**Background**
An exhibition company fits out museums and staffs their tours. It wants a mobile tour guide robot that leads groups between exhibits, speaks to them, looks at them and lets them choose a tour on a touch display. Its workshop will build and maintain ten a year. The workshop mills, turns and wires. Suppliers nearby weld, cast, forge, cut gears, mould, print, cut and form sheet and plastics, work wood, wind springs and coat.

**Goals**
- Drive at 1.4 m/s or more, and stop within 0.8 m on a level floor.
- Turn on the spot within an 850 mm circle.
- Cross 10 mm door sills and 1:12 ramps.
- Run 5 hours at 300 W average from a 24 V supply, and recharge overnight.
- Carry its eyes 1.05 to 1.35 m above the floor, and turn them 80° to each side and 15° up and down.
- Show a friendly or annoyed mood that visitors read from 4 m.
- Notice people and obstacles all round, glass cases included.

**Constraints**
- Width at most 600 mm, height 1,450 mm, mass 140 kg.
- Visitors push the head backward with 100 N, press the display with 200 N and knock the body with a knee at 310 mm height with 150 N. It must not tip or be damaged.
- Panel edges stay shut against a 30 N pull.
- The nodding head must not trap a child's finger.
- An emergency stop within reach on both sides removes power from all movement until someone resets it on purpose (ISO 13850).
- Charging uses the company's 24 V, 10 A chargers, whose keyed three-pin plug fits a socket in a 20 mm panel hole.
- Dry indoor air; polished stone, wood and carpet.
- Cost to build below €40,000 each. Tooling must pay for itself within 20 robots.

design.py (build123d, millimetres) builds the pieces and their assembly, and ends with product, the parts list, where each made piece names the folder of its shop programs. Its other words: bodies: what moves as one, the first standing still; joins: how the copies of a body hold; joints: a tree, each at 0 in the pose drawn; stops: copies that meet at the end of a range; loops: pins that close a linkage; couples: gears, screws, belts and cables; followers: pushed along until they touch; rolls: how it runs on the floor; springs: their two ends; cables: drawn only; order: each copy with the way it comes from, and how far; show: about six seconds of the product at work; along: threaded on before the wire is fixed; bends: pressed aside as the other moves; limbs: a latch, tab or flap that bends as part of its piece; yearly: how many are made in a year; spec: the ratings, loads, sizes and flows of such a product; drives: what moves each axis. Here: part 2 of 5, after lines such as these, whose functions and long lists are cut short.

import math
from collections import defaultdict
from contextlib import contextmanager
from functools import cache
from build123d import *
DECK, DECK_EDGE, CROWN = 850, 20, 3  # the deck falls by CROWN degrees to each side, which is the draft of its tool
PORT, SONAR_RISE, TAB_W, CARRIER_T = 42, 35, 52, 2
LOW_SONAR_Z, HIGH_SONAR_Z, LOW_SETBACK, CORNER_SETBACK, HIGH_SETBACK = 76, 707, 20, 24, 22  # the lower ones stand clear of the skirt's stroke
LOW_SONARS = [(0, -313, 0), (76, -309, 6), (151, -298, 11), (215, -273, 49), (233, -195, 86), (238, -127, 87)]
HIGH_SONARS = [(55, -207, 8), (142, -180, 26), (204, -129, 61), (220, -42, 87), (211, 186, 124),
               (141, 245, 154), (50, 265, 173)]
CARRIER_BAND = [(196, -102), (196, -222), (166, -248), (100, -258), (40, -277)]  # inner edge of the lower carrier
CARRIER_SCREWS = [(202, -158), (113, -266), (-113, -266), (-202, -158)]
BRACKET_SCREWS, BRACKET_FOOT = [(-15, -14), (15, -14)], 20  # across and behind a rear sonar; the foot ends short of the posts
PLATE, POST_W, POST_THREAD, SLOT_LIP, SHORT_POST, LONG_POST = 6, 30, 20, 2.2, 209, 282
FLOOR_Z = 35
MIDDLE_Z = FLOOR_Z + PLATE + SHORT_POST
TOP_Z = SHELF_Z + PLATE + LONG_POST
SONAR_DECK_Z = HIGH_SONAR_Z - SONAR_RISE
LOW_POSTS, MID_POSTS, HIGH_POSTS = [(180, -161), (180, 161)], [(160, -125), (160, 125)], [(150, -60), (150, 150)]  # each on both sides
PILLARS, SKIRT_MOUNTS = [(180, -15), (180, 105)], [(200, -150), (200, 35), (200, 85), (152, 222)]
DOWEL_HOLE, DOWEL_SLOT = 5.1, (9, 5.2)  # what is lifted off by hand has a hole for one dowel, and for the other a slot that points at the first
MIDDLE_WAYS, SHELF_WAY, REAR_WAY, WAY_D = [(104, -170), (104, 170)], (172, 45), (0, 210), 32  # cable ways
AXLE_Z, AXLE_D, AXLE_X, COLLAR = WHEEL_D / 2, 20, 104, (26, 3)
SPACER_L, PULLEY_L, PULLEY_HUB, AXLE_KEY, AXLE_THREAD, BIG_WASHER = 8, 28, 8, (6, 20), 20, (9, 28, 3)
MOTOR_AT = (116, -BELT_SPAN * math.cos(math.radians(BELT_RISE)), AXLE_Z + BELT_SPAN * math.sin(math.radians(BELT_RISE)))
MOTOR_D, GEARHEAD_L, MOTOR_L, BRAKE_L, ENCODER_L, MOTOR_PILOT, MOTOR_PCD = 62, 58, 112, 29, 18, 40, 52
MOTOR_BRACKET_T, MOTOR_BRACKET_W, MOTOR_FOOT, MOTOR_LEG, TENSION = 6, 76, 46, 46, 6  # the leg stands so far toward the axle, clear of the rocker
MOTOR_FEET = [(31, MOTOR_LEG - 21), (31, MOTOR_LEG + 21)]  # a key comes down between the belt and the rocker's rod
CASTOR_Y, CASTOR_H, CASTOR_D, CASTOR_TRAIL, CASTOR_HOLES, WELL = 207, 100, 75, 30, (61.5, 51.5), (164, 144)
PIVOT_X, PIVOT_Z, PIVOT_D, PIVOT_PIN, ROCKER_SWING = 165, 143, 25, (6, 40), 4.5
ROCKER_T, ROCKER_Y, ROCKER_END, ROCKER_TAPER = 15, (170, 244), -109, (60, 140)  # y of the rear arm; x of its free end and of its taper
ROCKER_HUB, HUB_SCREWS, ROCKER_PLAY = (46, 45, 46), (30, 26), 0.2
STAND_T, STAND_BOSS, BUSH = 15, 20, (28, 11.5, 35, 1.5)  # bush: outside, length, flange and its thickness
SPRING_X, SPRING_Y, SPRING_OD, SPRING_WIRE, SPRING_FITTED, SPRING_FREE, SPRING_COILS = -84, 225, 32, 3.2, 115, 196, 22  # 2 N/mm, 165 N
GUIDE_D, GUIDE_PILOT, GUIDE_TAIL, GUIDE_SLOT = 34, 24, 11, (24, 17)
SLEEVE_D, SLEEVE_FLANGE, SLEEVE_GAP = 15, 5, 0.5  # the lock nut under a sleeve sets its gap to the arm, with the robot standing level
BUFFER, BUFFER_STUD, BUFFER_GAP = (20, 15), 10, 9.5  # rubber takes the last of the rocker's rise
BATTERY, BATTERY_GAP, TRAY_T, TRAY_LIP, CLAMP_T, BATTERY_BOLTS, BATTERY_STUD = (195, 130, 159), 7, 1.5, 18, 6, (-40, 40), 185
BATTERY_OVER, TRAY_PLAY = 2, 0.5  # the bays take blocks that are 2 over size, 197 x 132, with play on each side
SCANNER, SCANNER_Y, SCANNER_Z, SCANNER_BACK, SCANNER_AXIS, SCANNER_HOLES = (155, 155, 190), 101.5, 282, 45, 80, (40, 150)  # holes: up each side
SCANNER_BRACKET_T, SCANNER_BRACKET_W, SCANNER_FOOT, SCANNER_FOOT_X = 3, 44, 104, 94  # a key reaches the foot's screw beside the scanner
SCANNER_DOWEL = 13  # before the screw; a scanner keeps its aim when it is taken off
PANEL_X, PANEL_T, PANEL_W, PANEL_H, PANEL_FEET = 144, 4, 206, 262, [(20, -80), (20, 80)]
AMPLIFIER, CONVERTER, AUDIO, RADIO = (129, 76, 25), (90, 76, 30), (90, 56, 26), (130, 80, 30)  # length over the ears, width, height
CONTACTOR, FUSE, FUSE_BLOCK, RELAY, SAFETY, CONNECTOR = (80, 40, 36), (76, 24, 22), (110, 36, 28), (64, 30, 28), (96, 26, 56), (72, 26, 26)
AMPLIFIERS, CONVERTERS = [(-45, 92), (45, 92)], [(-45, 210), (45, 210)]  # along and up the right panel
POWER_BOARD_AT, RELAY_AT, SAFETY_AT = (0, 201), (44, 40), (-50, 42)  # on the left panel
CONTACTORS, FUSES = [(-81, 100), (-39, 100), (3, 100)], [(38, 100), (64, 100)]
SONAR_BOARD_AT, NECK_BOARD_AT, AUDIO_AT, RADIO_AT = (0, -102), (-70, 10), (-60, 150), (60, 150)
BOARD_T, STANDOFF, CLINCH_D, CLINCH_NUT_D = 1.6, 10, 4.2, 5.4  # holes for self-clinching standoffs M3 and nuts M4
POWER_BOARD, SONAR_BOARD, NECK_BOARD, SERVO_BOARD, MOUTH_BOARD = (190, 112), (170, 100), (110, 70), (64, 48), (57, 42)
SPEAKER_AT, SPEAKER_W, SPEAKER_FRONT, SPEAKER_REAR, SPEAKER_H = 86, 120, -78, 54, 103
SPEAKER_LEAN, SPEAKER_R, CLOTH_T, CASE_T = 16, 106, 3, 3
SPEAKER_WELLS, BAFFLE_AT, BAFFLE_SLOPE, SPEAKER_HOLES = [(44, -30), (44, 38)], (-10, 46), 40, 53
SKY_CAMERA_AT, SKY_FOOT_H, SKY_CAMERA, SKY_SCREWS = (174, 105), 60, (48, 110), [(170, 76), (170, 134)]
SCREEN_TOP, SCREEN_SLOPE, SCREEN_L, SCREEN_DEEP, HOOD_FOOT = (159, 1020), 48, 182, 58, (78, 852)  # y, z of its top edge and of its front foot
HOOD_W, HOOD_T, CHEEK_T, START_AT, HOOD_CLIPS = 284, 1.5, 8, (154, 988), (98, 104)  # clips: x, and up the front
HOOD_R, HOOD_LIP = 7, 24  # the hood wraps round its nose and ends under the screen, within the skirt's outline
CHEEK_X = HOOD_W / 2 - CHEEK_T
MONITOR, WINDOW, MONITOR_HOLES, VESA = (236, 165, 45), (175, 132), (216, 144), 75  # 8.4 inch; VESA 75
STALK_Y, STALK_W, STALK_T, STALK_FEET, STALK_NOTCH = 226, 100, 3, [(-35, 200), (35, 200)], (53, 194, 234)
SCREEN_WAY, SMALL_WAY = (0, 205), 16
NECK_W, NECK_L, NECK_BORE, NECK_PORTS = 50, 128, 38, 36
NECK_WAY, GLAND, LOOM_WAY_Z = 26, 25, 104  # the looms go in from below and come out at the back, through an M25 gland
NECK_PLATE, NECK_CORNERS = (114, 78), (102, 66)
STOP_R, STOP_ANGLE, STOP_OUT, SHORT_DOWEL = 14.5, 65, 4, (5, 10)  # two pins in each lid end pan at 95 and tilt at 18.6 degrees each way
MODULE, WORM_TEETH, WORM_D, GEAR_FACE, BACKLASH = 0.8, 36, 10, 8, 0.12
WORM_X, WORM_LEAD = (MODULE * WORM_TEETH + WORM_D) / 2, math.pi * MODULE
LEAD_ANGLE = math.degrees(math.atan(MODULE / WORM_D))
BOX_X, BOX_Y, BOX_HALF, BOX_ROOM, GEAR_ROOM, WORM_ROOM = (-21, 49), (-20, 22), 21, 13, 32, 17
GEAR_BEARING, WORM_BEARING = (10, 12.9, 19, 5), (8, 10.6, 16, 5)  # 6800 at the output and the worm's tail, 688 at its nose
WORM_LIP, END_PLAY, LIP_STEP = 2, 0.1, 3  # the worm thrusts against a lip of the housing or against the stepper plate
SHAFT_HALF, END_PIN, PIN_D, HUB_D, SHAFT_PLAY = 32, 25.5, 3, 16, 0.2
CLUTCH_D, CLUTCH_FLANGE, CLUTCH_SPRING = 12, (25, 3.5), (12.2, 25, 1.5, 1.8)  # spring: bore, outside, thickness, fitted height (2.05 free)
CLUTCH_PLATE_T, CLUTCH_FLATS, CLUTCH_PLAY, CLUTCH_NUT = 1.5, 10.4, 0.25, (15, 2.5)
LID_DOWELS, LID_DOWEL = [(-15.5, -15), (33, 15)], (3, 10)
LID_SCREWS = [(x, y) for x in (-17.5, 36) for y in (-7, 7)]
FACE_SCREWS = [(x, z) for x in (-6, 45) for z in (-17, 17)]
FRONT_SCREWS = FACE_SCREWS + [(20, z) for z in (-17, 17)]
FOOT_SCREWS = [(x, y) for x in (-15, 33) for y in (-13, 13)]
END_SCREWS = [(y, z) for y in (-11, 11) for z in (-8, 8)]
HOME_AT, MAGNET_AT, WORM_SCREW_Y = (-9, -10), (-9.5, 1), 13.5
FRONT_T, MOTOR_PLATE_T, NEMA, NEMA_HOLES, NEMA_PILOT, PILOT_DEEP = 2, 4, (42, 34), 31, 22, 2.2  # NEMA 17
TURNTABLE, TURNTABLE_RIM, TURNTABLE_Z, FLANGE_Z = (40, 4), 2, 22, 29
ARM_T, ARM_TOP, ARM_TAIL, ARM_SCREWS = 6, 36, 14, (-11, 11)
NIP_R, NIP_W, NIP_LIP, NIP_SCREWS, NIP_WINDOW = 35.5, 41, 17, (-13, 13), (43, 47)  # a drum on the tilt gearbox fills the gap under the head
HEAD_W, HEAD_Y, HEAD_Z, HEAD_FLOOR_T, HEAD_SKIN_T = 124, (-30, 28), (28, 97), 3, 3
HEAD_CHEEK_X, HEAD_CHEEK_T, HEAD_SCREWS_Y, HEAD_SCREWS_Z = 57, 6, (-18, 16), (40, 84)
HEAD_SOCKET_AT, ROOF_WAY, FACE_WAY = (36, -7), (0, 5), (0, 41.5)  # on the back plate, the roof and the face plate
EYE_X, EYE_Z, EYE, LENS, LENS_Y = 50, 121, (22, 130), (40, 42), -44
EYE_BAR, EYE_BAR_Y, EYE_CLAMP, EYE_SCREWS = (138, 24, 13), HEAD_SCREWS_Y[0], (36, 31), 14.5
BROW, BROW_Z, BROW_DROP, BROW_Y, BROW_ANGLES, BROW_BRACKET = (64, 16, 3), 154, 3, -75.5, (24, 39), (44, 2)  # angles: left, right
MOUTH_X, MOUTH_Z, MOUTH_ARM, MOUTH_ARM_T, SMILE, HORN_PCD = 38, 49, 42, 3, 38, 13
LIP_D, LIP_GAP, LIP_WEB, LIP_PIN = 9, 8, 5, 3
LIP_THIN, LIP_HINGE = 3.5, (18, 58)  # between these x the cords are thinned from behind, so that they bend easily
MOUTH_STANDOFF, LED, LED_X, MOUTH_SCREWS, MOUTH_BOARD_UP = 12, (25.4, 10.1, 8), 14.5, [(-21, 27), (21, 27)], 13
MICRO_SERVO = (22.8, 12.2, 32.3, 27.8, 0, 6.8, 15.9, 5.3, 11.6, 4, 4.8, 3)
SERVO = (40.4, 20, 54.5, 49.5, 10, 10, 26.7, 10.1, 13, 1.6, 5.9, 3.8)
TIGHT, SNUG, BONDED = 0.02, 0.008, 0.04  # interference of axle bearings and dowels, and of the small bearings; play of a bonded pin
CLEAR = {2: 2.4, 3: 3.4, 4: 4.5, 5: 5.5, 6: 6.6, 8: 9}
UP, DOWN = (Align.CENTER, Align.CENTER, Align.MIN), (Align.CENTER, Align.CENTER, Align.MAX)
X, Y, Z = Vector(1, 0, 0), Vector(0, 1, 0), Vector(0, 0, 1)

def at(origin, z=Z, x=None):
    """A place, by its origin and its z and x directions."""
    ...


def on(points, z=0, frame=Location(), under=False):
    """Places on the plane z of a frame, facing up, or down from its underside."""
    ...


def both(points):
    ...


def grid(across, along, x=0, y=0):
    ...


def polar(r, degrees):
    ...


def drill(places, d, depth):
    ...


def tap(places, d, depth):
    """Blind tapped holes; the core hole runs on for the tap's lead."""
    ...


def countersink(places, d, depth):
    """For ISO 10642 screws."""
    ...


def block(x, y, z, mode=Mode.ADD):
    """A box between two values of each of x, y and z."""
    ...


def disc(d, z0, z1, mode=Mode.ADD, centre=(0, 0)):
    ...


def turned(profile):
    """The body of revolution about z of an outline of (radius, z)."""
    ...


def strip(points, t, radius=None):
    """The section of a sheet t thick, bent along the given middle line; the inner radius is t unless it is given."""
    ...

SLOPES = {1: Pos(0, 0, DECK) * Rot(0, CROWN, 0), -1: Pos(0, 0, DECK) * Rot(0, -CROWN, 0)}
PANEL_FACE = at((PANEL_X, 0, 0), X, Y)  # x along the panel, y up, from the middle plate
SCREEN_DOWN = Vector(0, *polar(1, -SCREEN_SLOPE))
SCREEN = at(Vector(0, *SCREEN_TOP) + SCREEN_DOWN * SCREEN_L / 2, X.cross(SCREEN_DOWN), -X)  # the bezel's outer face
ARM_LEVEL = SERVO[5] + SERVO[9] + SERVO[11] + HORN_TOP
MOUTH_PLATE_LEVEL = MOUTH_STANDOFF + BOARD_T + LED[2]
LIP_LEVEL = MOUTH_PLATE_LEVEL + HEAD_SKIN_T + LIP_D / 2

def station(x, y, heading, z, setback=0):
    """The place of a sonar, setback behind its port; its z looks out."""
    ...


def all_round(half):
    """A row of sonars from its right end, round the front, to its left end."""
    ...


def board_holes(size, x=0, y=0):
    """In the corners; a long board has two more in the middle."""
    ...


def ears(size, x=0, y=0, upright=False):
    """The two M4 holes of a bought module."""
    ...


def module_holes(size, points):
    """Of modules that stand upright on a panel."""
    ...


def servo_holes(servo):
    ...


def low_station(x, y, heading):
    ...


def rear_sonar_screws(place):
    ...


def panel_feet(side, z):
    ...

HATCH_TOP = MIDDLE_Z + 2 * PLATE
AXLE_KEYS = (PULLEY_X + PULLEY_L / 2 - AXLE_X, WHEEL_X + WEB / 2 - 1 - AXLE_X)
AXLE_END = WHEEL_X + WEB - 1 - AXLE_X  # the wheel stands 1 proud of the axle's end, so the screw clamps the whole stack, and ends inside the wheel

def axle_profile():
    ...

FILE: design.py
def make_axle():
    with BuildPart() as axle:
        turned(axle_profile())
        with BuildSketch(Plane.YZ.offset(AXLE_D / 2 - 3.5)):  # keyways for DIN 6885 A 6 x 6
            with Locations(*[(0, z) for z in AXLE_KEYS]):
                SlotOverall(AXLE_KEY[1], AXLE_KEY[0], rotation=90)
        extrude(amount=5, mode=Mode.SUBTRACT)
        tap(on([(0, 0)], AXLE_END), 8, AXLE_THREAD)
    return axle.part


def make_axle_spacer():
    with BuildPart() as spacer:
        disc(COLLAR[0], 0, SPACER_L)
        disc(AXLE_D + 0.1, 0, SPACER_L, Mode.SUBTRACT)
    return spacer.part


MOTOR_HOLES = [polar(MOTOR_PCD / 2, a) for a in (45, 135, 225, 315)]


def make_motor_bracket():
    """About the motor's axis, which is x; the motor's flange lies on x = 0."""
    t, half, foot = MOTOR_BRACKET_T, MOTOR_BRACKET_W / 2, FLOOR_Z + PLATE - MOTOR_AT[2]
    face = at((t, 0, 0), X, Y)
    with BuildPart() as bracket:
        extrude(Plane.XZ.offset(half) * strip([(t / 2, half), (t / 2, foot + t / 2), (MOTOR_FOOT, foot + t / 2)], t, 1.3 * t), MOTOR_BRACKET_W + MOTOR_LEG, dir=Y)
        with BuildSketch(Plane.YZ) as side:
            Polygon((-half, half), (-half, -26), (MOTOR_LEG - half, -62), (MOTOR_LEG - half, foot), (MOTOR_LEG + half, foot), (MOTOR_LEG + half, -56), (half - 6, half), align=None)
            fillet([v for v in side.vertices() if v.Y > foot + 1], 20)
        extrude(amount=MOTOR_FOOT, mode=Mode.INTERSECT)
        drill([face], MOTOR_PILOT + 0.3, t)
        countersink(on(MOTOR_HOLES, 0, face), 5, t)
        with BuildSketch(Plane.XY.offset(foot)):  # the belt is tensioned here
            with Locations(*MOTOR_FEET):
                SlotCenterToCenter(TENSION, CLEAR[6], rotation=90)
        extrude(amount=t, mode=Mode.SUBTRACT)
    return bracket.part


# ================================================================ Castors
ROCKER_TOP, HUB_Y = CASTOR_H + ROCKER_T, ROCKER_Y[0] + ROCKER_HUB[1] / 2
PIVOT_HALF, SPRING_SEAT = ROCKER_Y[0] + ROCKER_HUB[1], ROCKER_TOP + SPRING_FITTED
STOP_SPRINGS, RIDE_SPRINGS = ([(x, -SPRING_Y), (x, SPRING_Y)] for x in (SPRING_X, 0))
SLEEVE_TOP = ROCKER_TOP + SLEEVE_GAP + SLEEVE_FLANGE


def rocker_level(z, x, swing):
    """Where the face of an arm that lies at z passes x, when the rocker has swung up so far."""
    a = math.radians(swing)
    return PIVOT_Z - (PIVOT_Z - z) / math.cos(a) + (PIVOT_X - x) * math.tan(a)


SLEEVE_LIFT = rocker_level(ROCKER_TOP, SPRING_X - SPRING_OD / 2, ROCKER_SWING) - ROCKER_TOP - SLEEVE_GAP
DROOP_STOP = rocker_level(CASTOR_H, SPRING_X - BIG_WASHER[1] / 2, -ROCKER_SWING)


def make_castor_rocker():
    """The rear arm; turned over, it is the front one."""
    (near, far), end = ROCKER_Y, PIVOT_X + ROCKER_HUB[0] / 2
    with BuildPart() as arm:
        with BuildSketch(Plane.XY.offset(CASTOR_H)) as outline:
            Polygon((ROCKER_END, near), (end, near), (end, PIVOT_HALF), (ROCKER_TAPER[1], PIVOT_HALF), (ROCKER_TAPER[0], far), (ROCKER_END, far), align=None)
            fillet(outline.vertices(), 4)
            with Locations((SPRING_X - 0.8, SPRING_Y)):
                SlotOverall(*GUIDE_SLOT, mode=Mode.SUBTRACT)
        extrude(amount=ROCKER_T)
        drill(on(grid(*CASTOR_HOLES, 0, CASTOR_Y), ROCKER_TOP), 8, ROCKER_T)
        drill(on(grid(*HUB_SCREWS, PIVOT_X, HUB_Y), ROCKER_TOP), CLEAR[8], ROCKER_T)
        drill(on(RIDE_SPRINGS[1:], ROCKER_TOP), 6, ROCKER_T)
    return arm.part


def make_rocker_hub():
    """About the rod, which is y."""
    (w, length, h), foot = ROCKER_HUB, ROCKER_TOP - PIVOT_Z
    with BuildPart() as hub:
        block((-w / 2, w / 2), (ROCKER_PLAY - length / 2, length / 2 - ROCKER_PLAY), (foot, foot + h))
        drill([at((0, length / 2, 0), Y)], PIVOT_D, length)
        drill([at((w / 2, 0, 0), X)], PIVOT_PIN[0], w)
        tap(on(grid(*HUB_SCREWS), foot, under=True), 8, 17)
    return hub.part


def pivot_profile():
    """Of ground bar h8."""
    r = PIVOT_D / 2
    return [(0, -PIVOT_HALF), (r - 1, -PIVOT_HALF), (r, 1 - PIVOT_HALF), (r, PIVOT_HALF - 1), (r - 1, PIVOT_HALF), (0, PIVOT_HALF)]


def make_pivot_rod():
    with BuildPart() as rod:
        turned(pivot_profile())
        drill([at((PIVOT_D / 2, 0, z), X) for z in (-HUB_Y, HUB_Y)], PIVOT_PIN[0], PIVOT_D)
    return rod.part


def make_rocker_stand():
    """Takes the place of a left post, and carries the rod in a bush."""
    x, foot = LOW_POSTS[0][0], FLOOR_Z + PLATE
    with BuildPart() as stand:
        with BuildSketch(Plane.XZ) as outline:
            with Locations((x, foot + SHORT_POST / 2)):
                Rectangle(POST_W, SHORT_POST)
            with Locations((PIVOT_X, PIVOT_Z)):
                Circle(STAND_BOSS)
            fillet([v for v in outline.vertices() if 1 < abs(v.Y - PIVOT_Z) < STAND_BOSS + 1], 8)
        extrude(amount=STAND_T / 2, both=True)
        drill([at((PIVOT_X, STAND_T / 2, PIVOT_Z), Y)], BUSH[0] - TIGHT, STAND_T)
        tap(on([(x, 0)], MIDDLE_Z) + on([(x, 0)], foot, under=True), 8, POST_THREAD)
    return stand.part


def guide_profile():
    end, shoulder, bump, seat, tail = DROOP_STOP - 17, DROOP_STOP + 4, SLEEVE_TOP + SLEEVE_LIFT, SLEEVE_TOP + SPRING_FITTED, GUIDE_TAIL / 2
    return [(0, end), (3, end), (4, end + 1), (4, shoulder - 2), (3, shoulder - 2), (3, shoulder), (tail, shoulder),
            (tail, bump), (GUIDE_PILOT / 2, bump), (GUIDE_PILOT / 2, seat), (GUIDE_D / 2, seat), (GUIDE_D / 2, MIDDLE_Z), (0, MIDDLE_Z)]


def make_spring_guide():
    """Holds a stop spring captive on its sleeve, and stops the rocker both ways."""
    with BuildPart() as guide:
        turned(guide_profile())
        tap(on([(0, 0)], MIDDLE_Z), 8, 18)
    return guide.part


def sleeve_profile():
    bore, r, flange, under = GUIDE_TAIL / 2 + 0.1, SLEEVE_D / 2, SPRING_OD / 2, SLEEVE_TOP - SLEEVE_FLANGE
    return [(bore, DROOP_STOP), (r - 0.5, DROOP_STOP), (r, DROOP_STOP + 0.5), (r, under), (flange, under), (flange, SLEEVE_TOP), (bore, SLEEVE_TOP)]


def make_stop_sleeve():
    """It stands on the stop washer and keeps its spring off the arm, until the arm rises."""
    with BuildPart() as sleeve:
        turned(sleeve_profile())
    return sleeve.part


def pilot_profile():
    end, r, spigot = ROCKER_TOP + BUFFER[1] + BUFFER_GAP, BUFFER[0] / 2, GUIDE_PILOT / 2
    return [(0, end), (r - 1, end), (r, end + 1), (r, SPRING_SEAT - 20), (spigot, SPRING_SEAT - 15), (spigot, SPRING_SEAT),
            (GUIDE_D / 2, SPRING_SEAT), (GUIDE_D / 2, MIDDLE_Z), (0, MIDDLE_Z)]


def make_spring_pilot():
    """Seats and guides a ride spring; its end meets the buffer on the arm."""
    with BuildPart() as pilot:
        turned(pilot_profile())
        tap(on([(0, 0)], MIDDLE_Z), 8, 18)
    return pilot.part


def make_rocker_spring():
    with BuildPart() as spring:
        disc(SPRING_OD, 0, SPRING_FITTED)
        disc(SPRING_OD - 2 * SPRING_WIRE, 0, SPRING_FITTED, Mode.SUBTRACT)
    return spring.part


# ================================================================ Carriers for batteries, sensors and electrics
def make_battery_tray():
    t, half_x, half_y = TRAY_T, (BATTERY[0] + BATTERY_OVER) / 2 + TRAY_PLAY, BATTERY[1] + BATTERY_OVER + BATTERY_GAP / 2 + TRAY_PLAY
    with BuildPart() as tray:
        for plane, half, other in ((Plane.XZ, half_x + t / 2, half_y), (Plane.YZ, half_y + t / 2, half_x)):
            extrude(plane * strip([(-half, TRAY_LIP), (-half, t / 2), (half, t / 2), (half, TRAY_LIP)], t), other - 6, both=True)
        drill(on([(x, 0) for x in BATTERY_BOLTS], t), CLEAR[6], t)
    return tray.part


def make_battery_clamp():
    with BuildPart() as clamp:
        with BuildSketch():
            RectangleRounded(110, 90, 10)
        extrude(amount=CLAMP_T)
        drill(on([(x, 0) for x in BATTERY_BOLTS], CLAMP_T), CLEAR[6], CLAMP_T)
        drill(on(ears(FUSE, upright=True), CLAMP_T), 4, CLAMP_T)
    return clamp.part


def sonar_tab(foot=8):
    """A tab that holds one sonar, about the sonar's axis; its foot runs back so far."""
    t = CARRIER_T
    line = [(t / 2, TAB_W / 2), (t / 2, t / 2 - SONAR_RISE), (foot, t / 2 - SONAR_RISE)]
    with BuildPart() as tab:
        extrude(Plane((0, 0, 0), x_dir=-Z, z_dir=X) * strip(line, t), TAB_W / 2, both=True)
        fillet(tab.edges().filter_by(Axis.Z).group_by(Axis.Y)[-1], 20)
        drill([Location()], PORT, t)
    return tab.part


def tab_roots(places):
    return [tuple((p * Pos(s * TAB_W / 2, 0, -8)).position)[:2] for p in places for s in (-1, 1)]


def low_sonar_places():
    return [low_station(*s) for s in all_round(LOW_SONARS)]


def high_sonar_places():
    return [station(*s, HIGH_SONAR_Z, HIGH_SETBACK) for s in all_round(HIGH_SONARS)]


def make_sonar_carrier():
    places, z, tab = low_sonar_places(), LOW_SONAR_Z - SONAR_RISE, sonar_tab()
    with BuildPart() as carrier:
        with BuildSketch(Plane.XY.offset(z)):
            Polygon(*tab_roots(places), *CARRIER_BAND, *[(-x, y) for x, y in CARRIER_BAND[::-1]], align=None)
        extrude(amount=CARRIER_T)
        add([p * tab for p in places])
        drill(on(CARRIER_SCREWS, z + CARRIER_T), CLEAR[4], CARRIER_T)
    return carrier.part


def make_sonar_bracket():
    with BuildPart() as bracket:
        add(sonar_tab(BRACKET_FOOT))
        drill(rear_sonar_screws(Location()), CLEAR[4], CARRIER_T)
    return bracket.part


def make_sonar_deck():
    places, top, tab = high_sonar_places(), SONAR_DECK_Z + CARRIER_T, sonar_tab()
    with BuildPart() as deck:
        with BuildSketch(Plane.XY.offset(SONAR_DECK_Z)):
            Polygon(*tab_roots(places), align=None)
            with Locations(*both(HIGH_POSTS)):
                RectangleRounded(POST_W + 3, POST_W + 3, 2, mode=Mode.SUBTRACT)
            with Locations(*both([SHELF_WAY]), REAR_WAY):
                Circle(WAY_D / 2, mode=Mode.SUBTRACT)
            with Locations(*[(x, y) for x in (30, 60, 90) for y in (-10, 60)]):  # air from the computers
                SlotOverall(56, 14, rotation=90, mode=Mode.SUBTRACT)
        extrude(amount=CARRIER_T)
        add([p * tab for p in places])
        drill(on(both(PILLARS), top), CLEAR[6], CARRIER_T)
        drill(on(board_holes(SONAR_BOARD, *SONAR_BOARD_AT) + board_holes(NECK_BOARD, *NECK_BOARD_AT), top), CLINCH_D, CARRIER_T)
        drill(on(ears(AUDIO, *AUDIO_AT) + ears(RADIO, *RADIO_AT), top), CLINCH_NUT_D, CARRIER_T)
    return deck.part


def scanner_screws(out=0):
    """In both sides of a scanner, so that no head stands between it and the batteries."""
    return [at((s * (SCANNER[0] / 2 + out), -SCANNER_BACK / 2, z), s * X) for s in (1, -1) for z in SCANNER_HOLES]


def make_scanner_bracket():
    """The left one has its dowel in the hole; turned round, it is the right one, with its dowel in the slot."""
    t, x, foot = SCANNER_BRACKET_T, (SCANNER[0] + SCANNER_BRACKET_T) / 2, HATCH_TOP + SCANNER_BRACKET_T
    with BuildPart() as bracket:
        extrude(Plane.XZ * strip([(x, SCANNER_Z + SCANNER_HOLES[1] + 14), (x, foot - t / 2), (SCANNER_FOOT, foot - t / 2)], t), SCANNER_BRACKET_W / 2, both=True)
        fillet(bracket.edges().filter_by(Axis.X).group_by(Axis.Z)[-1], 10)
        drill([at((x + t / 2, 0, SCANNER_Z + z), X) for z in SCANNER_HOLES], CLEAR[5], t)
        drill(on([(SCANNER_FOOT_X, 0)], foot), CLEAR[6], t)
        drill(on([(SCANNER_FOOT_X, -SCANNER_DOWEL)], foot), DOWEL_HOLE, t)
        with BuildSketch(Plane.XY.offset(foot)):
            with Locations((SCANNER_FOOT_X, SCANNER_DOWEL)):
                SlotOverall(*DOWEL_SLOT)
        extrude(amount=-t, mode=Mode.SUBTRACT)
    return bracket.part


def panel(standoffs, m4):
    """An upright heat spreader that stands on the middle plate."""
    t, x = PANEL_T, PANEL_X - PANEL_T / 2
    with BuildPart() as part:
        extrude(Plane.XZ * strip([(x, PANEL_H), (x, t / 2), (PANEL_X + 32, t / 2)], t, t + 1), PANEL_W / 2, both=True)
        fillet(part.edges().filter_by(Axis.X).group_by(Axis.Z)[-1], 10)
        drill(panel_feet(Location(), t), CLEAR[6], t)
        for d, points in ((CLINCH_D, standoffs), (4, m4)):
            if points:
                drill(on(points, 0, PANEL_FACE), d, t)
    return part.part


def make_power_panel():
    return panel(board_holes(POWER_BOARD, *POWER_BOARD_AT),
                 module_holes(CONTACTOR, CONTACTORS) + module_holes(FUSE, FUSES) + ears(RELAY, *RELAY_AT) + ears(SAFETY, *SAFETY_AT))


def make_amplifier_panel():
    return panel([], module_holes(AMPLIFIER, AMPLIFIERS) + module_holes(CONVERTER, CONVERTERS))


def bare_board(size, holes=None):
    with BuildPart() as board:
        Box(*size, BOARD_T, align=UP)
        drill(on(holes or board_holes(size), BOARD_T), 3.2, BOARD_T)
    return board.part


def make_power_board():
    return bare_board(POWER_BOARD)


def make_sonar_board():
    return bare_board(SONAR_BOARD)


def make_neck_board():
    return bare_board(NECK_BOARD)


def make_servo_board():
    return bare_board(SERVO_BOARD)


MOUTH_BOARD_HOLES = [(x, y - MOUTH_BOARD_UP) for x, y in MOUTH_SCREWS]


def make_mouth_board():
    return bare_board(MOUTH_BOARD, MOUTH_BOARD_HOLES)


# ================================================================ On the deck
def speaker_line(inset=0):
    """y, z of the front foot, the corner that the curve rounds, and the rear top of a speaker, so far under its cloth's face."""
    lean = math.radians(SPEAKER_LEAN)
    foot, top = SPEAKER_FRONT + inset / math.cos(lean), SPEAKER_H - inset
    return [(foot, 0), (foot + top * math.tan(lean), top), (SPEAKER_REAR, top)]


def speaker_side(inset, floor=0, back=0):
    with BuildSketch() as side:
        Polygon(*speaker_line(inset)[::-1], (SPEAKER_REAR, 0), align=None)
        fillet(side.vertices().group_by(Axis.Y)[-1].sort_by(Axis.X)[0], SPEAKER_R - inset)
        with Locations((SPEAKER_REAR - back, floor)):
            Rectangle(300, 300, align=(Align.MAX, Align.MIN), mode=Mode.INTERSECT)
    return Plane.YZ * side.sketch


BAFFLE = Pos(0, *BAFFLE_AT) * Rot(BAFFLE_SLOPE, 0, 0)


def make_speaker_case():
    """Floor, back and cheeks, with a sloping baffle and ribs under the cloth."""
    half = SPEAKER_W / 2
    with BuildPart() as case:
        with Locations(BAFFLE):
            Box(SPEAKER_W, 260, CASE_T, align=DOWN)
        with Locations(*[(x, y, 0) for x, y in both(SPEAKER_WELLS)]):
            Cylinder(7.5, SPEAKER_H, align=UP)
        with Locations(BAFFLE):
            Box(300, 300, 150, align=UP, mode=Mode.SUBTRACT)
        with Locations(*on(grid(SPEAKER_HOLES, SPEAKER_HOLES), 0, BAFFLE)):
            Cylinder(4, 10, align=DOWN)
        extrude(speaker_side(CLOTH_T), half, both=True, mode=Mode.INTERSECT)
        with BuildPart() as walls:
            extrude(speaker_side(CLOTH_T), half, both=True)
            extrude(speaker_side(CLOTH_T + CASE_T, CASE_T, CASE_T), half - CASE_T, both=True, mode=Mode.SUBTRACT)
            for x in ((-53, -39), (-34, 34), (39, 53)):  # the loudspeaker goes in through the middle opening
                block(x, (SPEAKER_FRONT, SPEAKER_REAR - 8), (22, 2 * SPEAKER_H), Mode.SUBTRACT)
        drill([BAFFLE], 61, 12)
        drill(on(grid(SPEAKER_HOLES, SPEAKER_HOLES), 0, BAFFLE), 2.3, 10)
        drill(on(both(SPEAKER_WELLS), SPEAKER_H), 10, SPEAKER_H - CASE_T)
        drill(on(both(SPEAKER_WELLS), CASE_T), CLEAR[4], CASE_T)
        drill(on([(0, 0)], CASE_T), 8, CASE_T)
    return case.part


def make_speaker_cloth():
    (y, z), *rest = speaker_line(CLOTH_T / 2)
    with BuildPart() as cloth:
        extrude(Plane.YZ * strip([(y + math.tan(math.radians(SPEAKER_LEAN)), z + 1), *rest], CLOTH_T, SPEAKER_R - CLOTH_T), SPEAKER_W / 2, both=True)
    return cloth.part


SKY_FOOT = (SLOPES[1] * Pos(*SKY_CAMERA_AT, 0)).position


def make_camera_foot():
    """Stands on the sloping deck and holds the ceiling camera plumb; a 1/4-20 screw comes up through it."""
    slope = Rot(0, CROWN, 0)
    screws = on([(u - SKY_CAMERA_AT[0], y - SKY_CAMERA_AT[1]) for u, y in SKY_SCREWS], 6, slope)
    with BuildPart() as foot:
        turned([(0, -4), (22, -4), (22, 14), (17, 30), (17, SKY_FOOT_H - 10), (22, SKY_FOOT_H - 4), (22, SKY_FOOT_H), (0, SKY_FOOT_H)])
        with BuildSketch(Plane(slope)):
            with Locations((-2, 0)):
                SlotOverall(74, 30, rotation=90)
        extrude(amount=6)
        with Locations(slope):
            Box(100, 100, 10, align=DOWN, mode=Mode.SUBTRACT)
        disc(28, -5, SKY_FOOT_H - 5, Mode.SUBTRACT)
        disc(6.6, 0, SKY_FOOT_H, Mode.SUBTRACT)
        disc(6, 0, SKY_FOOT_H, Mode.SUBTRACT, (0, 10))
        drill(screws, CLEAR[4], 7)
    return foot.part


def screen_point(down, behind):
    """y, z of a point so far down the bezel from its top edge and so far behind its face."""
    return tuple((SCREEN * Pos(0, SCREEN_L / 2 - down, -behind)).position)[1:]


def hood_line(inset):
    foot, bend = complex(*HOOD_FOOT), complex(*screen_point(0, SCREEN_DEEP))
    up, top = (bend - foot) / abs(bend - foot), complex(*screen_point(0, 0)) - bend
    top /= abs(top)
    foot, bend = foot - 1j * up * inset, bend - 1j * (up + top) * inset / (1 + (top / up).real)
    return [(foot.real, foot.imag), (bend.real, bend.imag), screen_point(inset, inset), screen_point(SCREEN_L - inset, inset), screen_point(SCREEN_L - inset, HOOD_LIP)]


def hood_front(points, inset=0):
    """Places on the hood's front, by x and the way up from its foot; their own x points down."""
    foot, bend = (Vector(0, *p) for p in hood_line(inset)[:2])
    up = (bend - foot).normalized()
    return [at(foot + up * rise + X * x, X.cross(up), -up) for x, rise in points]


def hood_screws(inset=0):
    """Through the hood into the edges of its cheeks."""
    x = CHEEK_X + CHEEK_T / 2
    return (hood_front(both([(x, 20), (x, 110)]), inset) + [at((s * x, *screen_point(inset, 20)), -SCREEN_DOWN) for s in (1, -1)]
            + on(grid(2 * x, SCREEN_L - 50), -inset, SCREEN))


def make_screen_hood():
    with BuildPart() as hood:
        extrude(Plane.YZ * strip(hood_line(HOOD_T / 2), HOOD_T, HOOD_R), HOOD_W / 2, both=True)
        with BuildSketch(Plane(SCREEN)):
            RectangleRounded(*WINDOW, 3)
        extrude(amount=-HOOD_T, mode=Mode.SUBTRACT)
        drill(hood_screws(), CLEAR[3], HOOD_T)
        drill(on(grid(*MONITOR_HOLES), 0, SCREEN) + hood_front(both([HOOD_CLIPS])), CLEAR[4], HOOD_T)
    return hood.part


def make_screen_cheek():
    """Drawn as the left one. It fills the hood's bends, flush with its edge, and ends above the crown of the deck, so the shells slide off under it."""
    *line, lip = hood_line(HOOD_T)
    heel = (lip[0] - (lip[1] - line[0][1]) * math.tan(math.radians(SCREEN_SLOPE)), line[0][1])
    with BuildPart() as cheek:
        with BuildSketch(Plane.YZ.offset(CHEEK_X)) as side:
            Polygon(heel, *line[::-1], align=None)
            fillet([v for v in side.vertices() if v.X > line[0][0] + 1], HOOD_R)
        extrude(amount=CHEEK_T)
        tap([p for p in hood_screws(HOOD_T) if p.position.X > 0], 3, 8)
        drill([at((CHEEK_X + CHEEK_T, *START_AT), X)], 12.2, CHEEK_T)
    return cheek.part


MONITOR_BACK = SCREEN * Pos(0, 0, -HOOD_T - MONITOR[2])


def make_screen_stalk():
    t, foot = STALK_T, TOP_Z + PLATE + STALK_T / 2
    top = screen_point(SCREEN_L / 2 - VESA / 2 - 12, HOOD_T + MONITOR[2] + t / 2)
    knee = (STALK_Y, top[1] - (STALK_Y - top[0]) * math.tan(math.radians(SCREEN_SLOPE)))
    with BuildPart() as stalk:
        extrude(Plane.YZ * strip([(STALK_FEET[0][1] - 12, foot), (STALK_Y, foot), knee, top], t), STALK_W / 2, both=True)
        drill(on(grid(VESA, VESA), 0, MONITOR_BACK), CLEAR[4], t)
        drill([MONITOR_BACK], 40, t)
        drill(on(STALK_FEET, foot + t / 2), CLEAR[6], t)
        drill(on([SCREEN_WAY], foot + t / 2), SMALL_WAY, t)
    return stalk.part


# ================================================================ Neck
def make_neck_post():
    with BuildPart() as part:
        Box(NECK_W, NECK_W, NECK_L, align=UP)
        disc(NECK_BORE, 0, NECK_L, Mode.SUBTRACT)
        tap(on(grid(NECK_PORTS, NECK_PORTS), NECK_L) + on(grid(NECK_PORTS, NECK_PORTS), under=True), 5, 14)
        drill([at((0, NECK_W / 2, LOOM_WAY_Z), Y)], GLAND, NECK_W / 2)
    return part.part


def neck_plate():
    with BuildSketch() as outline:
        RectangleRounded(*NECK_PLATE, 4)
        Circle(6, mode=Mode.SUBTRACT)
    return outline.sketch


def make_neck_cap():
    with BuildPart() as cap:
        extrude(neck_plate(), PLATE)
        countersink(on(grid(NECK_PORTS, NECK_PORTS), PLATE), 5, PLATE)
        drill(on(grid(*NECK_CORNERS), PLATE), 5, PLATE)
    return cap.part


def make_neck_base():
    with BuildPart() as base:
        extrude(neck_plate(), PLATE)
        countersink(on(FOOT_SCREWS, under=True), 3, PLATE)
        drill(on(grid(*NECK_CORNERS), PLATE), CLEAR[5], PLATE)
    return base.part


def front_places(points, out=0):
    return [at((x, BOX_Y[0] - out, z), -Y, X) for x, z in points]


def rear_places(points, out=0):
    return [at((x, BOX_Y[1] + out, z), Y, X) for x, z in points]


def bearing_seat(place, size=GEAR_BEARING, spare=0):
    """With a lead-in, and a lip behind the outer ring."""
    drill([place], size[2] - SNUG, size[3] + spare)
    drill([place], size[2] - LIP_STEP, BOX_HALF - BOX_ROOM)
    with Locations(place):
        Cone(size[2] / 2, size[2] / 2 + 0.3, 0.3, align=DOWN, mode=Mode.SUBTRACT)


WORM_NOSE = BOX_Y[0] + WORM_LIP
WORM_SHOULDER = WORM_NOSE + WORM_BEARING[3]
STOP_PINS = [polar(STOP_R, s * STOP_ANGLE) for s in (-1, 1)]


def make_gearbox_housing():
    """Closed by its lid, front and stepper plate, and filled with gear grease."""
    with BuildPart() as housing:
        block(BOX_X, BOX_Y, (-BOX_HALF, BOX_ROOM))
        disc(GEAR_ROOM, -BOX_ROOM, BOX_ROOM, Mode.SUBTRACT)
        bearing_seat(Pos(0, 0, -BOX_ROOM))
        drill(rear_places([(WORM_X, 0)]), WORM_ROOM, BOX_Y[1] - WORM_SHOULDER)
        bearing_seat(at((WORM_X, BOX_Y[1], 0), Y), spare=1)
        bearing_seat(at((WORM_X, WORM_SHOULDER, 0), Y), WORM_BEARING)
        drill(on([(WORM_X, WORM_SCREW_Y)], BOX_ROOM), 4.5, BOX_ROOM)  # the key reaches the worm's set screw here
        tap(on(LID_SCREWS, BOX_ROOM), 3, 6)
        tap(on(FOOT_SCREWS, -BOX_HALF, under=True), 3, 7)
        tap([at((BOX_X[1], y, z), X) for y, z in END_SCREWS], 3, 7)
        tap(front_places(FRONT_SCREWS[::2]) + rear_places(FACE_SCREWS[::2]), 3, 7)
        drill(rear_places([HOME_AT]), 4.1, 12)
        drill(on(LID_DOWELS, BOX_ROOM), LID_DOWEL[0] - TIGHT, LID_DOWEL[1] / 2 + 1)
        tap([at((BOX_X[0], y, 0), -X) for y in NIP_SCREWS], 3, 7)
    return housing.part


def make_gearbox_lid():
    with BuildPart() as lid:
        block(BOX_X, BOX_Y, (BOX_ROOM, BOX_HALF))
        bearing_seat(at((0, 0, BOX_ROOM), -Z), spare=SHAFT_PLAY)
        drill(on(LID_DOWELS, BOX_ROOM, under=True), LID_DOWEL[0], LID_DOWEL[1] / 2 + 1)
        drill(on(STOP_PINS, BOX_HALF), SHORT_DOWEL[0] - TIGHT, BOX_HALF - BOX_ROOM)
        countersink(on(LID_SCREWS, BOX_HALF), 3, BOX_HALF - BOX_ROOM)
        tap(front_places(FRONT_SCREWS[1::2]) + rear_places(FACE_SCREWS[1::2]), 3, 7)
    return lid.part


def make_gearbox_front():
    with BuildPart() as front:
        block(BOX_X, (BOX_Y[0] - FRONT_T, BOX_Y[0]), (-BOX_HALF, BOX_HALF))
        drill(front_places(FRONT_SCREWS, FRONT_T), CLEAR[3], FRONT_T)
    return front.part


def stepper_screws():
    return [at((x, BOX_Y[1], z), -Y) for x, z in grid(NEMA_HOLES, NEMA_HOLES, WORM_X)]


def make_stepper_plate():
    """It floats in its clearance holes: the motor's shaft finds the worm's bore, and the screws are tightened last."""
    t = MOTOR_PLATE_T
    with BuildPart() as plate:
        block(BOX_X, (BOX_Y[1], BOX_Y[1] + t), (-BOX_HALF, BOX_HALF))
        drill(rear_places(FACE_SCREWS, t), CLEAR[3], t)
        drill(rear_places([(WORM_X, 0)], t), NEMA_PILOT + 0.2, PILOT_DEEP)
        drill(rear_places([(WORM_X, 0)], t), GEAR_BEARING[2] - LIP_STEP, t)
        drill(rear_places([HOME_AT], t), 5.5, t)
        countersink(stepper_screws(), 3, t)
    return plate.part


WORM_TIP, WORM_ROOT, WORM_THREAD, WORM_BORE, WORM_TAIL = WORM_D / 2 + MODULE, WORM_D / 2 - 1.25 * MODULE, 6, 21, BOX_Y[1] - END_PLAY
WORM_HUB = (6, 10, WORM_TAIL - GEAR_BEARING[3])  # radius, start, end


def worm_profile():
    """Along the gearbox's y, from the nose to the tail, which takes the motor's shaft."""
    nose, tail = ((size[0] + SNUG) / 2 for size in (WORM_BEARING, GEAR_BEARING))
    neck, collar, (hub, start, end) = WORM_ROOT - 0.1, (WORM_BEARING[1] / 2, WORM_SHOULDER + 2), WORM_HUB
    return [(0, WORM_NOSE), (nose - 0.3, WORM_NOSE), (nose, WORM_NOSE + 0.3), (nose, WORM_SHOULDER), (collar[0], WORM_SHOULDER), collar, (neck, collar[1]),
            (neck, -WORM_THREAD), (WORM_TIP, -WORM_THREAD), (WORM_TIP, WORM_THREAD), (neck, WORM_THREAD), (neck, start), (hub, start), (hub, end),
            (tail, end), (tail, WORM_TAIL - 0.3), (tail - 0.3, WORM_TAIL), (0, WORM_TAIL)]


def worm_gap(r):
    """Half the width of the worm's groove at radius r."""
    return WORM_LEAD / 4 + (r - WORM_D / 2) * math.tan(math.radians(20))


def make_worm():
    """One start, right hand, 20 degree flanks."""
    top = WORM_TIP + 0.1
    groove = Face(Wire.make_polygon([(r, 0, s * worm_gap(r)) for r, s in ((WORM_ROOT, -1), (top, -1), (top, 1), (WORM_ROOT, 1))]))
    turn = Solid.sweep(groove, Wire([Edge.make_helix(WORM_LEAD, WORM_LEAD, WORM_D / 2)]), is_frenet=True)
    with BuildPart() as worm:
        turned(worm_profile())
        for k in range(-4, 3):
            add(Pos(0, 0, (k + 0.5) * WORM_LEAD) * turn, mode=Mode.SUBTRACT)
        drill(on([(0, 0)], WORM_TAIL), 5, WORM_BORE)
        drill([at((0, -WORM_HUB[0], WORM_SCREW_Y), -Y)], 3, WORM_HUB[0])
    return worm.part

def gear_outline():
    """Involute teeth of 20 degrees; one tooth lies on +x."""
    pitch = MODULE * WORM_TEETH / 2
    base, tip, root = pitch * math.cos(math.radians(20)), pitch + MODULE, pitch - 1.25 * MODULE
    roll = lambda r: math.degrees(math.tan(a := math.acos(min(base / r, 1))) - a)
    half = lambda r: 90 / WORM_TEETH - math.degrees(BACKLASH / 2 / pitch) + roll(pitch) - roll(r)
    edges = []
    for k in range(WORM_TEETH):
        point = lambda r, s, k=k: (*polar(r, 360 / WORM_TEETH * k + s * half(r)), 0)
        edges += [Edge.make_three_point_arc(point(root, -1), point(pitch, -1), point(tip, -1)), Edge.make_line(point(tip, -1), point(tip, 1)),
                  Edge.make_three_point_arc(point(tip, 1), point(pitch, 1), point(root, 1)), Edge.make_line(point(root, 1), point(root, -1, k + 1))]
    return Face(Wire(edges))


def cross_pin(z):
    return at((0, HUB_D / 2, z), Y)


def make_worm_wheel():
    twist = math.degrees(GEAR_FACE * math.tan(math.radians(LEAD_ANGLE)) / (MODULE * WORM_TEETH / 2))
    with BuildPart() as wheel:
        add(Solid.extrude_linear_with_rotation(Pos(0, 0, -GEAR_FACE / 2) * Rot(0, 0, -twist / 2) * gear_outline(), (0, 0, 0), (0, 0, GEAR_FACE), twist))
        disc(CLUTCH_D, -GEAR_FACE / 2, GEAR_FACE / 2, Mode.SUBTRACT)
    return wheel.part


FLANGE_FOOT, FLATS_FOOT, CLUTCH_SEAT = -GEAR_FACE / 2 - CLUTCH_FLANGE[1], GEAR_FACE / 2 - 0.5, GEAR_FACE / 2 + CLUTCH_PLATE_T


def shaft_profile():
    """Its ends are turned to j5: a light press in the bearings, and a push fit in the pinned hubs. The wheel can turn on its middle."""
    r, shoulder, flange, thread = GEAR_BEARING[0] / 2, GEAR_BEARING[1] / 2, CLUTCH_FLANGE[0] / 2, CLUTCH_D / 2
    seat = thread - 0.02
    return [(0, -SHAFT_HALF), (r - 0.4, -SHAFT_HALF), (r, 0.4 - SHAFT_HALF), (r, -BOX_ROOM), (shoulder, -BOX_ROOM), (shoulder, FLANGE_FOOT), (flange, FLANGE_FOOT),
            (flange, -GEAR_FACE / 2), (seat, -GEAR_FACE / 2), (seat, CLUTCH_SEAT), (thread, CLUTCH_SEAT), (thread, BOX_ROOM - 0.3), (thread - 0.3, BOX_ROOM),
            (r, BOX_ROOM), (r, SHAFT_HALF - 0.4), (r - 0.4, SHAFT_HALF), (0, SHAFT_HALF)]


def make_output_shaft():
    with BuildPart() as shaft:
        turned(shaft_profile())
        for s in (1, -1):
            block((s * CLUTCH_FLATS / 2, s * CLUTCH_D), (-CLUTCH_D, CLUTCH_D), (FLATS_FOOT, BOX_ROOM), Mode.SUBTRACT)
        drill([cross_pin(z) for z in (-END_PIN, END_PIN)], PIN_D, HUB_D)
        drill(on([MAGNET_AT], FLANGE_FOOT, under=True), 3.1, 2)  # for the home magnet, which stays true when the clutch has slipped
    return shaft.part


def make_clutch_plate():
    """It slides on the shaft's flats and turns with them."""
    with BuildPart() as plate:
        with BuildSketch():
            Circle(CLUTCH_FLANGE[0] / 2)
            with BuildSketch(mode=Mode.SUBTRACT):
                Circle((CLUTCH_D + CLUTCH_PLAY) / 2)
                Rectangle(CLUTCH_FLATS + CLUTCH_PLAY, 2 * CLUTCH_D, mode=Mode.INTERSECT)
        extrude(amount=CLUTCH_PLATE_T)
    return plate.part


def turntable_profile():
    """Its rim reaches down round the pan stops, so no finger gets between them."""
    r, top, rim = GEAR_BEARING[0] / 2, FLANGE_Z + TURNTABLE[1], TURNTABLE[0] / 2
    return [(r, TURNTABLE_Z), (HUB_D / 2, TURNTABLE_Z), (HUB_D / 2, FLANGE_Z), (rim - TURNTABLE_RIM, FLANGE_Z), (rim - TURNTABLE_RIM, TURNTABLE_Z),
            (rim, TURNTABLE_Z), (rim, top), (r, top)]


TURNTABLE_SCREWS = [(z, y) for y, z in END_SCREWS]


def make_turntable():
    with BuildPart() as table:
        turned(turntable_profile())
        drill([cross_pin(END_PIN)], PIN_D, HUB_D)
        drill([at((0, s * TURNTABLE[0] / 2, END_PIN), s * Y) for s in (1, -1)], PIN_D + 1, TURNTABLE_RIM + 3)  # the pin is driven in and out through the rim
        drill(on(TURNTABLE_SCREWS, FLANGE_Z + TURNTABLE[1]), CLEAR[3], TURNTABLE[1])
        drill(on([(-STOP_R, 0)], FLANGE_Z + TURNTABLE[1]), SHORT_DOWEL[0] - TIGHT, TURNTABLE[1])
    return table.part


def make_tilt_arm():
    """About the tilt axis, which is x; its tail meets the stop pins."""
    r = HUB_D / 2
    with BuildPart() as arm:
        with BuildSketch(Plane.YZ):
            side = [(r, -ARM_TAIL), (r, 6), (ARM_TOP / 2, 15), (ARM_TOP / 2, HEAD_Z[0])]
            Polygon(*side, *[(-y, z) for y, z in side[::-1]], align=None)
            fillet(vertices().group_by(Axis.Y)[0], 3)
        extrude(amount=ARM_T / 2, both=True)
        drill([at((ARM_T / 2, 0, 0), X)], GEAR_BEARING[0], ARM_T)
        drill([cross_pin(0)], PIN_D, HUB_D)
        tap(on([(0, y) for y in ARM_SCREWS], HEAD_Z[0]), 3, 8)
    return arm.part


def make_nip_guard():
    """About the tilt axis, which is x. The head's floor swings round it at a constant gap, so no finger gets between head and gearbox."""
    with BuildPart() as guard:
        with BuildSketch(Plane.YZ):
            Circle(NIP_R)
            with Locations((0, NIP_LIP)):
                Rectangle(80, 80, align=(Align.CENTER, Align.MAX), mode=Mode.SUBTRACT)
        extrude(amount=NIP_W / 2, both=True)
        block((-NIP_W, NIP_W), (BOX_Y[0] - FRONT_T - 0.3, BOX_Y[1] + MOTOR_PLATE_T + 0.3), (0, -BOX_X[0]), Mode.SUBTRACT)
        drill(on([(0, y) for y in NIP_SCREWS], NIP_R), CLEAR[3], NIP_R)
        drill(on([(0, y) for y in NIP_SCREWS], NIP_R), 6.5, NIP_R + BOX_X[0] - 4)
    return guard.part


# ================================================================ Head
CHEEK_SCREWS = both([(HEAD_CHEEK_X, y) for y in HEAD_SCREWS_Y])
SKIN_SCREWS = both([(HEAD_CHEEK_X, z - MOUTH_Z) for z in HEAD_SCREWS_Z])  # on the face plate and the back plate
BACK = at((0, HEAD_Y[1], MOUTH_Z), -Y, X)  # the inside of the back plate
HEAD_MIDDLE = sum(HEAD_Z) / 2 - MOUTH_Z
SERVO_BOARD_AT = (-14, HEAD_MIDDLE)


def make_head_cheek():
    low, high = HEAD_Z[0] + HEAD_FLOOR_T, HEAD_Z[1] - HEAD_FLOOR_T
    with BuildPart() as cheek:
        block((-HEAD_CHEEK_T / 2, HEAD_CHEEK_T / 2), HEAD_Y, (low, high))
        tap(on([(0, y) for y in HEAD_SCREWS_Y], high) + on([(0, y) for y in HEAD_SCREWS_Y], low, under=True), 3, 10)
        tap([at((0, y, z), way) for y, way in zip(HEAD_Y, (-Y, Y)) for z in HEAD_SCREWS_Z], 3, 7)
    return cheek.part


def make_head_floor():
    with BuildPart() as floor:
        block((-HEAD_W / 2, HEAD_W / 2), HEAD_Y, (0, HEAD_FLOOR_T))
        Box(*NIP_WINDOW, HEAD_FLOOR_T, align=UP, mode=Mode.SUBTRACT)
        drill(on(CHEEK_SCREWS + both([(END_PIN, y) for y in ARM_SCREWS]), HEAD_FLOOR_T), CLEAR[3], HEAD_FLOOR_T)
    return floor.part


def make_head_roof():
    with BuildPart() as roof:
        block((-HEAD_W / 2, HEAD_W / 2), HEAD_Y, (-HEAD_FLOOR_T, 0))
        drill(on(CHEEK_SCREWS), CLEAR[3], HEAD_FLOOR_T)
        drill(on([ROOF_WAY]), SMALL_WAY, HEAD_FLOOR_T)
    return roof.part


def head_skin():
    with BuildSketch() as outline:
        with Locations((0, HEAD_MIDDLE)):
            RectangleRounded(HEAD_W, HEAD_Z[1] - HEAD_Z[0], 2)
        with Locations(*SKIN_SCREWS):
            Circle(CLEAR[3] / 2, mode=Mode.SUBTRACT)
    return outline.sketch


def mouth_servo(side):
    """On the face plate; the long end of the case points up."""
    return Pos(side * MOUTH_X, 0, 0) * Rot(0, 0, -90)


def make_face_plate():
    with BuildPart() as plate:
        extrude(head_skin(), -HEAD_SKIN_T)
        with Locations(*both([(MOUTH_X, SERVO[7])])):
            Box(SERVO[1] + 0.6, SERVO[0] + 0.6, HEAD_SKIN_T, align=DOWN, mode=Mode.SUBTRACT)
        drill([p for s in (1, -1) for p in on(servo_holes(SERVO), 0, mouth_servo(s))], 3, HEAD_SKIN_T)
        drill(on(MOUTH_SCREWS), CLINCH_D, HEAD_SKIN_T)
        drill(on([FACE_WAY]), 6, HEAD_SKIN_T)
    return plate.part


def make_back_plate():
    with BuildPart() as plate:
        extrude(head_skin(), -HEAD_SKIN_T)
        drill(on(board_holes(SERVO_BOARD, *SERVO_BOARD_AT)), CLINCH_D, HEAD_SKIN_T)
        drill(on([HEAD_SOCKET_AT]), 16.2, HEAD_SKIN_T)
    return plate.part


def make_eye_bar():
    with BuildPart() as bar:
        Box(*EYE_BAR, align=UP)
        drill(on(both([(EYE_X + s * EYE_SCREWS, 0) for s in (1, -1)]), EYE_BAR[2]), 3, EYE_BAR[2])
        countersink(on(both([(HEAD_CHEEK_X, 0)]), EYE_BAR[2]), 3, EYE_BAR[2])
    return bar.part


def make_eye_clamp():
    """From the eye bar's top; its legs stop short, so the screws draw it onto the camera."""
    with BuildPart() as clamp:
        block((-EYE_CLAMP[0] / 2, EYE_CLAMP[0] / 2), (-EYE_BAR[1] / 2, EYE_BAR[1] / 2), (0.5, EYE_CLAMP[1]))
        Box(EYE[0] + 0.2, EYE_BAR[1], EYE[0], align=UP, mode=Mode.SUBTRACT)
        drill(on(both([(EYE_SCREWS, 0)]), EYE_CLAMP[1]), CLEAR[3], EYE_CLAMP[1])
    return clamp.part


EYE_SEAT = HEAD_Z[1] + EYE_BAR[2]
BROW_SEAT = EYE_SEAT + EYE_CLAMP[1]


def make_brow_bracket():
    width, t = BROW_BRACKET
    face = at((0, BROW_Y, BROW_Z), -Y, X)
    line = [(EYE_BAR_Y + EYE_BAR[1] / 2, BROW_SEAT + t / 2), (BROW_Y + t / 2, BROW_SEAT + t / 2), (BROW_Y + t / 2, BROW_Z + 9)]
    with BuildPart() as bracket:
        extrude(Plane.YZ * strip(line, t), width / 2 - 4, both=True)
        fillet(bracket.edges().filter_by(Axis.Y).group_by(Axis.Z)[-1], 5)
        with Locations(face):
            Box(MICRO_SERVO[0] + 0.5, MICRO_SERVO[1] + 0.5, t, align=DOWN, mode=Mode.SUBTRACT)
        drill(on(both([(MICRO_SERVO[3] / 2, 0)]), 0, face), 2, t)
        drill(on(both([(EYE_SCREWS, EYE_BAR_Y)]), BROW_SEAT + t), CLEAR[3], t)
    return bracket.part


def make_eyebrow():
    with BuildPart() as brow:
        with BuildSketch():
            RectangleRounded(*BROW[:2], 3)
        extrude(amount=BROW[2])
    return brow.part


def make_mouth_arm():
    with BuildPart() as arm:
        with BuildSketch():
            Circle(10.5)
            with Locations((MOUTH_ARM / 2, 0)):
                SlotCenterToCenter(MOUTH_ARM, 9)
        extrude(amount=MOUTH_ARM_T)
        drill(on([(0, 0)], MOUTH_ARM_T), 4, MOUTH_ARM_T)
        countersink(on(both([(HORN_PCD / 2, 0)]), MOUTH_ARM_T), 3, MOUTH_ARM_T)
        drill(on([(MOUTH_ARM, 0)], MOUTH_ARM_T), LIP_PIN, MOUTH_ARM_T)
    return arm.part


LIP_PINS = [(-MOUTH_X, 0), (0, 0), (MOUTH_X, 0)]  # the outer two stand on the servos' axes, so the band keeps its length
LIP_CORNERS = both([(MOUTH_X + polar(MOUTH_ARM, SMILE)[0], polar(MOUTH_ARM, SMILE)[1])])


def make_mouth_plate():
    with BuildPart() as plate:
        with BuildSketch():
            SlotCenterToCenter(2 * MOUTH_X, 17)
            with Locations((0, 14)):
                RectangleRounded(MOUTH_BOARD[0], 38, 8)
            with Locations(*both([(LED_X + 0.5, 0)])):
                RectangleRounded(LED[0] - 1.6, LED[1] - 1, 1, mode=Mode.SUBTRACT)
        extrude(amount=HEAD_SKIN_T)
        drill(on(LIP_PINS, HEAD_SKIN_T), LIP_PIN, HEAD_SKIN_T)
        drill(on(MOUTH_SCREWS, HEAD_SKIN_T), CLEAR[3], HEAD_SKIN_T)
    return plate.part


def pin_profile(foot):
    """From the underside of its head down to the level foot; it is bonded into its hole."""
    r, length = (LIP_PIN - BONDED) / 2, LIP_LEVEL + LIP_WEB / 2 - foot
    return [(0, -length), (r - 0.3, -length), (r, 0.3 - length), (r, 0), (2.2, 0), (2.2, 0.8), (1.8, 1.2), (0, 1.2)]


def make_lip_pin():
    with BuildPart() as pin:
        turned(pin_profile(MOUTH_PLATE_LEVEL))
    return pin.part


def make_corner_pin():
    with BuildPart() as pin:
        turned(pin_profile(ARM_LEVEL))
    return pin.part


def lip_outline(half, end):
    """Round the mouth's smiling line: it reaches half to each side in the middle, with ends of radius end."""
    corner, pivot = complex(*LIP_CORNERS[0]), complex(MOUTH_X, 0)
    way = (corner - pivot) / abs(corner - pivot)
    knee = 1j * (1 + way) / abs(1 + way) * half / math.cos(math.radians(SMILE / 2))
    point = lambda p, s=1: (s * p.real, p.imag)
    with BuildSketch() as outline:
        with BuildLine():
            for s in (1, -1):
                ThreePointArc(*[point(corner + way * end * turn, s) for turn in (1j, 1, -1j)])
                side = [corner + s * 1j * way * end, pivot + s * knee]
                FilletPolyline(*[point(p) for p in side], *[point(p, -1) for p in side[::-1]], radius=26 - s * half)
        make_face()
    return outline.sketch


def make_lip_band():
    """One closed cord of soft silicone, 30 Shore A; a thin web joins its two lips at each pin."""
    inner, end = LIP_GAP / 2, LIP_PIN / 2 + 0.5
    with BuildPart() as band:
        with BuildSketch():
            add(lip_outline(inner + LIP_D, end + LIP_D - 1))
            add(lip_outline(inner, end), mode=Mode.SUBTRACT)
        extrude(amount=LIP_D / 2, both=True)
        fillet(band.edges().group_by(Axis.Z)[0] + band.edges().group_by(Axis.Z)[-1], 3.5)
        for s in (1, -1):
            block([s * x for x in LIP_HINGE], (-40, 60), (-LIP_D, LIP_D / 2 - LIP_THIN), Mode.SUBTRACT)
        with BuildSketch():
            with Locations((0, 0)):
                Rectangle(6, LIP_GAP + 6)
            with Locations(*both([(MOUTH_X - 1, 1.5)]), *LIP_CORNERS):
                Circle(6.5)
        extrude(amount=LIP_WEB / 2, both=True)
        for x in (-MOUTH_X, MOUTH_X):  # bosses bear on the mouth plate
            disc(7, -LIP_D / 2, 0, centre=(x, 0))
        drill(on(LIP_PINS + LIP_CORNERS, LIP_D), LIP_PIN + 0.3, 2 * LIP_D)
        drill(on(LIP_PINS + LIP_CORNERS, LIP_D), 4.6, LIP_D - LIP_WEB / 2)
    return band.part


# ================================================================ Bought parts
# head diameter, head height, key
SCREW_HEADS = {"ISO4762": {2: (3.8, 2, 1.5), 3: (5.5, 3, 2.5), 4: (7, 4, 3), 5: (8.5, 5, 4), 6: (10, 6, 5), 8: (13, 8, 6)},
               "ISO7380": {3: (5.7, 1.65, 2), 4: (7.6, 2.2, 2.5), 5: (9.5, 2.75, 3), 6: (10.5, 3.3, 4), 8: (14, 4.4, 5)},
               "ISO10642": {3: (6.72, 1.86, 2), 4: (8.96, 2.48, 2.5), 5: (11.2, 3.1, 3), 8: (17.92, 4.96, 5)}}
SCREW_KINDS = {"Cap": "ISO4762", "Button": "ISO7380", "Countersunk": "ISO10642"}


def socket(z, key, depth):
    extrude(Plane.XY.offset(z) * Face(Wire.make_polygon([(*polar(key / math.sqrt(3), 60 * k), 0) for k in range(6)])), depth, dir=-Z, mode=Mode.SUBTRACT)


def hexagon(flats, z0, z1):
    extrude(Plane.XY.offset(z0) * Face(Wire.make_polygon([(*polar(flats / math.sqrt(3), 60 * k), 0) for k in range(6)])), z1 - z0, dir=Z)


def make_screw(kind, d, length):
    head, h, key = SCREW_HEADS[SCREW_KINDS[kind]][d]
    r, top = head / 2, 0 if kind == "Countersunk" else h
    crown = {"Cap": [(d / 2, 0), (r, 0), (r, 0.9 * h), (0.9 * r, h)], "Countersunk": [(d / 2, -h), (r, 0)],
             "Button": [(d / 2, 0), (r, 0), (r, 0.15 * h), (0.9 * r, 0.4 * h), (0.45 * r, h)]}[kind]
    with BuildPart() as screw:
        turned([(0, -length), (0.4 * d, -length), (d / 2, 0.1 * d - length), *crown, (0, top)])
        socket(top, key, 0.55 * h)
    return screw.part


def make_tapping_screw():
    with BuildPart() as screw:
        turned([(0, -9.5), (0.3, -9.5), (1.45, -7.2), (1.45, 0), (2.75, 0), (2.75, 1.4), (1.8, 2.4), (0, 2.4)])
    return screw.part


def make_camera_screw():
    with BuildPart() as screw:
        disc(6.35, -11, 0)
        disc(9.5, 0, 6.3)
        socket(6.3, 4.8, 3.5)
    return screw.part


def make_bolt(d, length, flats, head):
    with BuildPart() as bolt:
        turned([(0, -length), (0.4 * d, -length), (d / 2, 0.1 * d - length), (d / 2, 0), (0, 0)])
        hexagon(flats, 0, head)
    return bolt.part
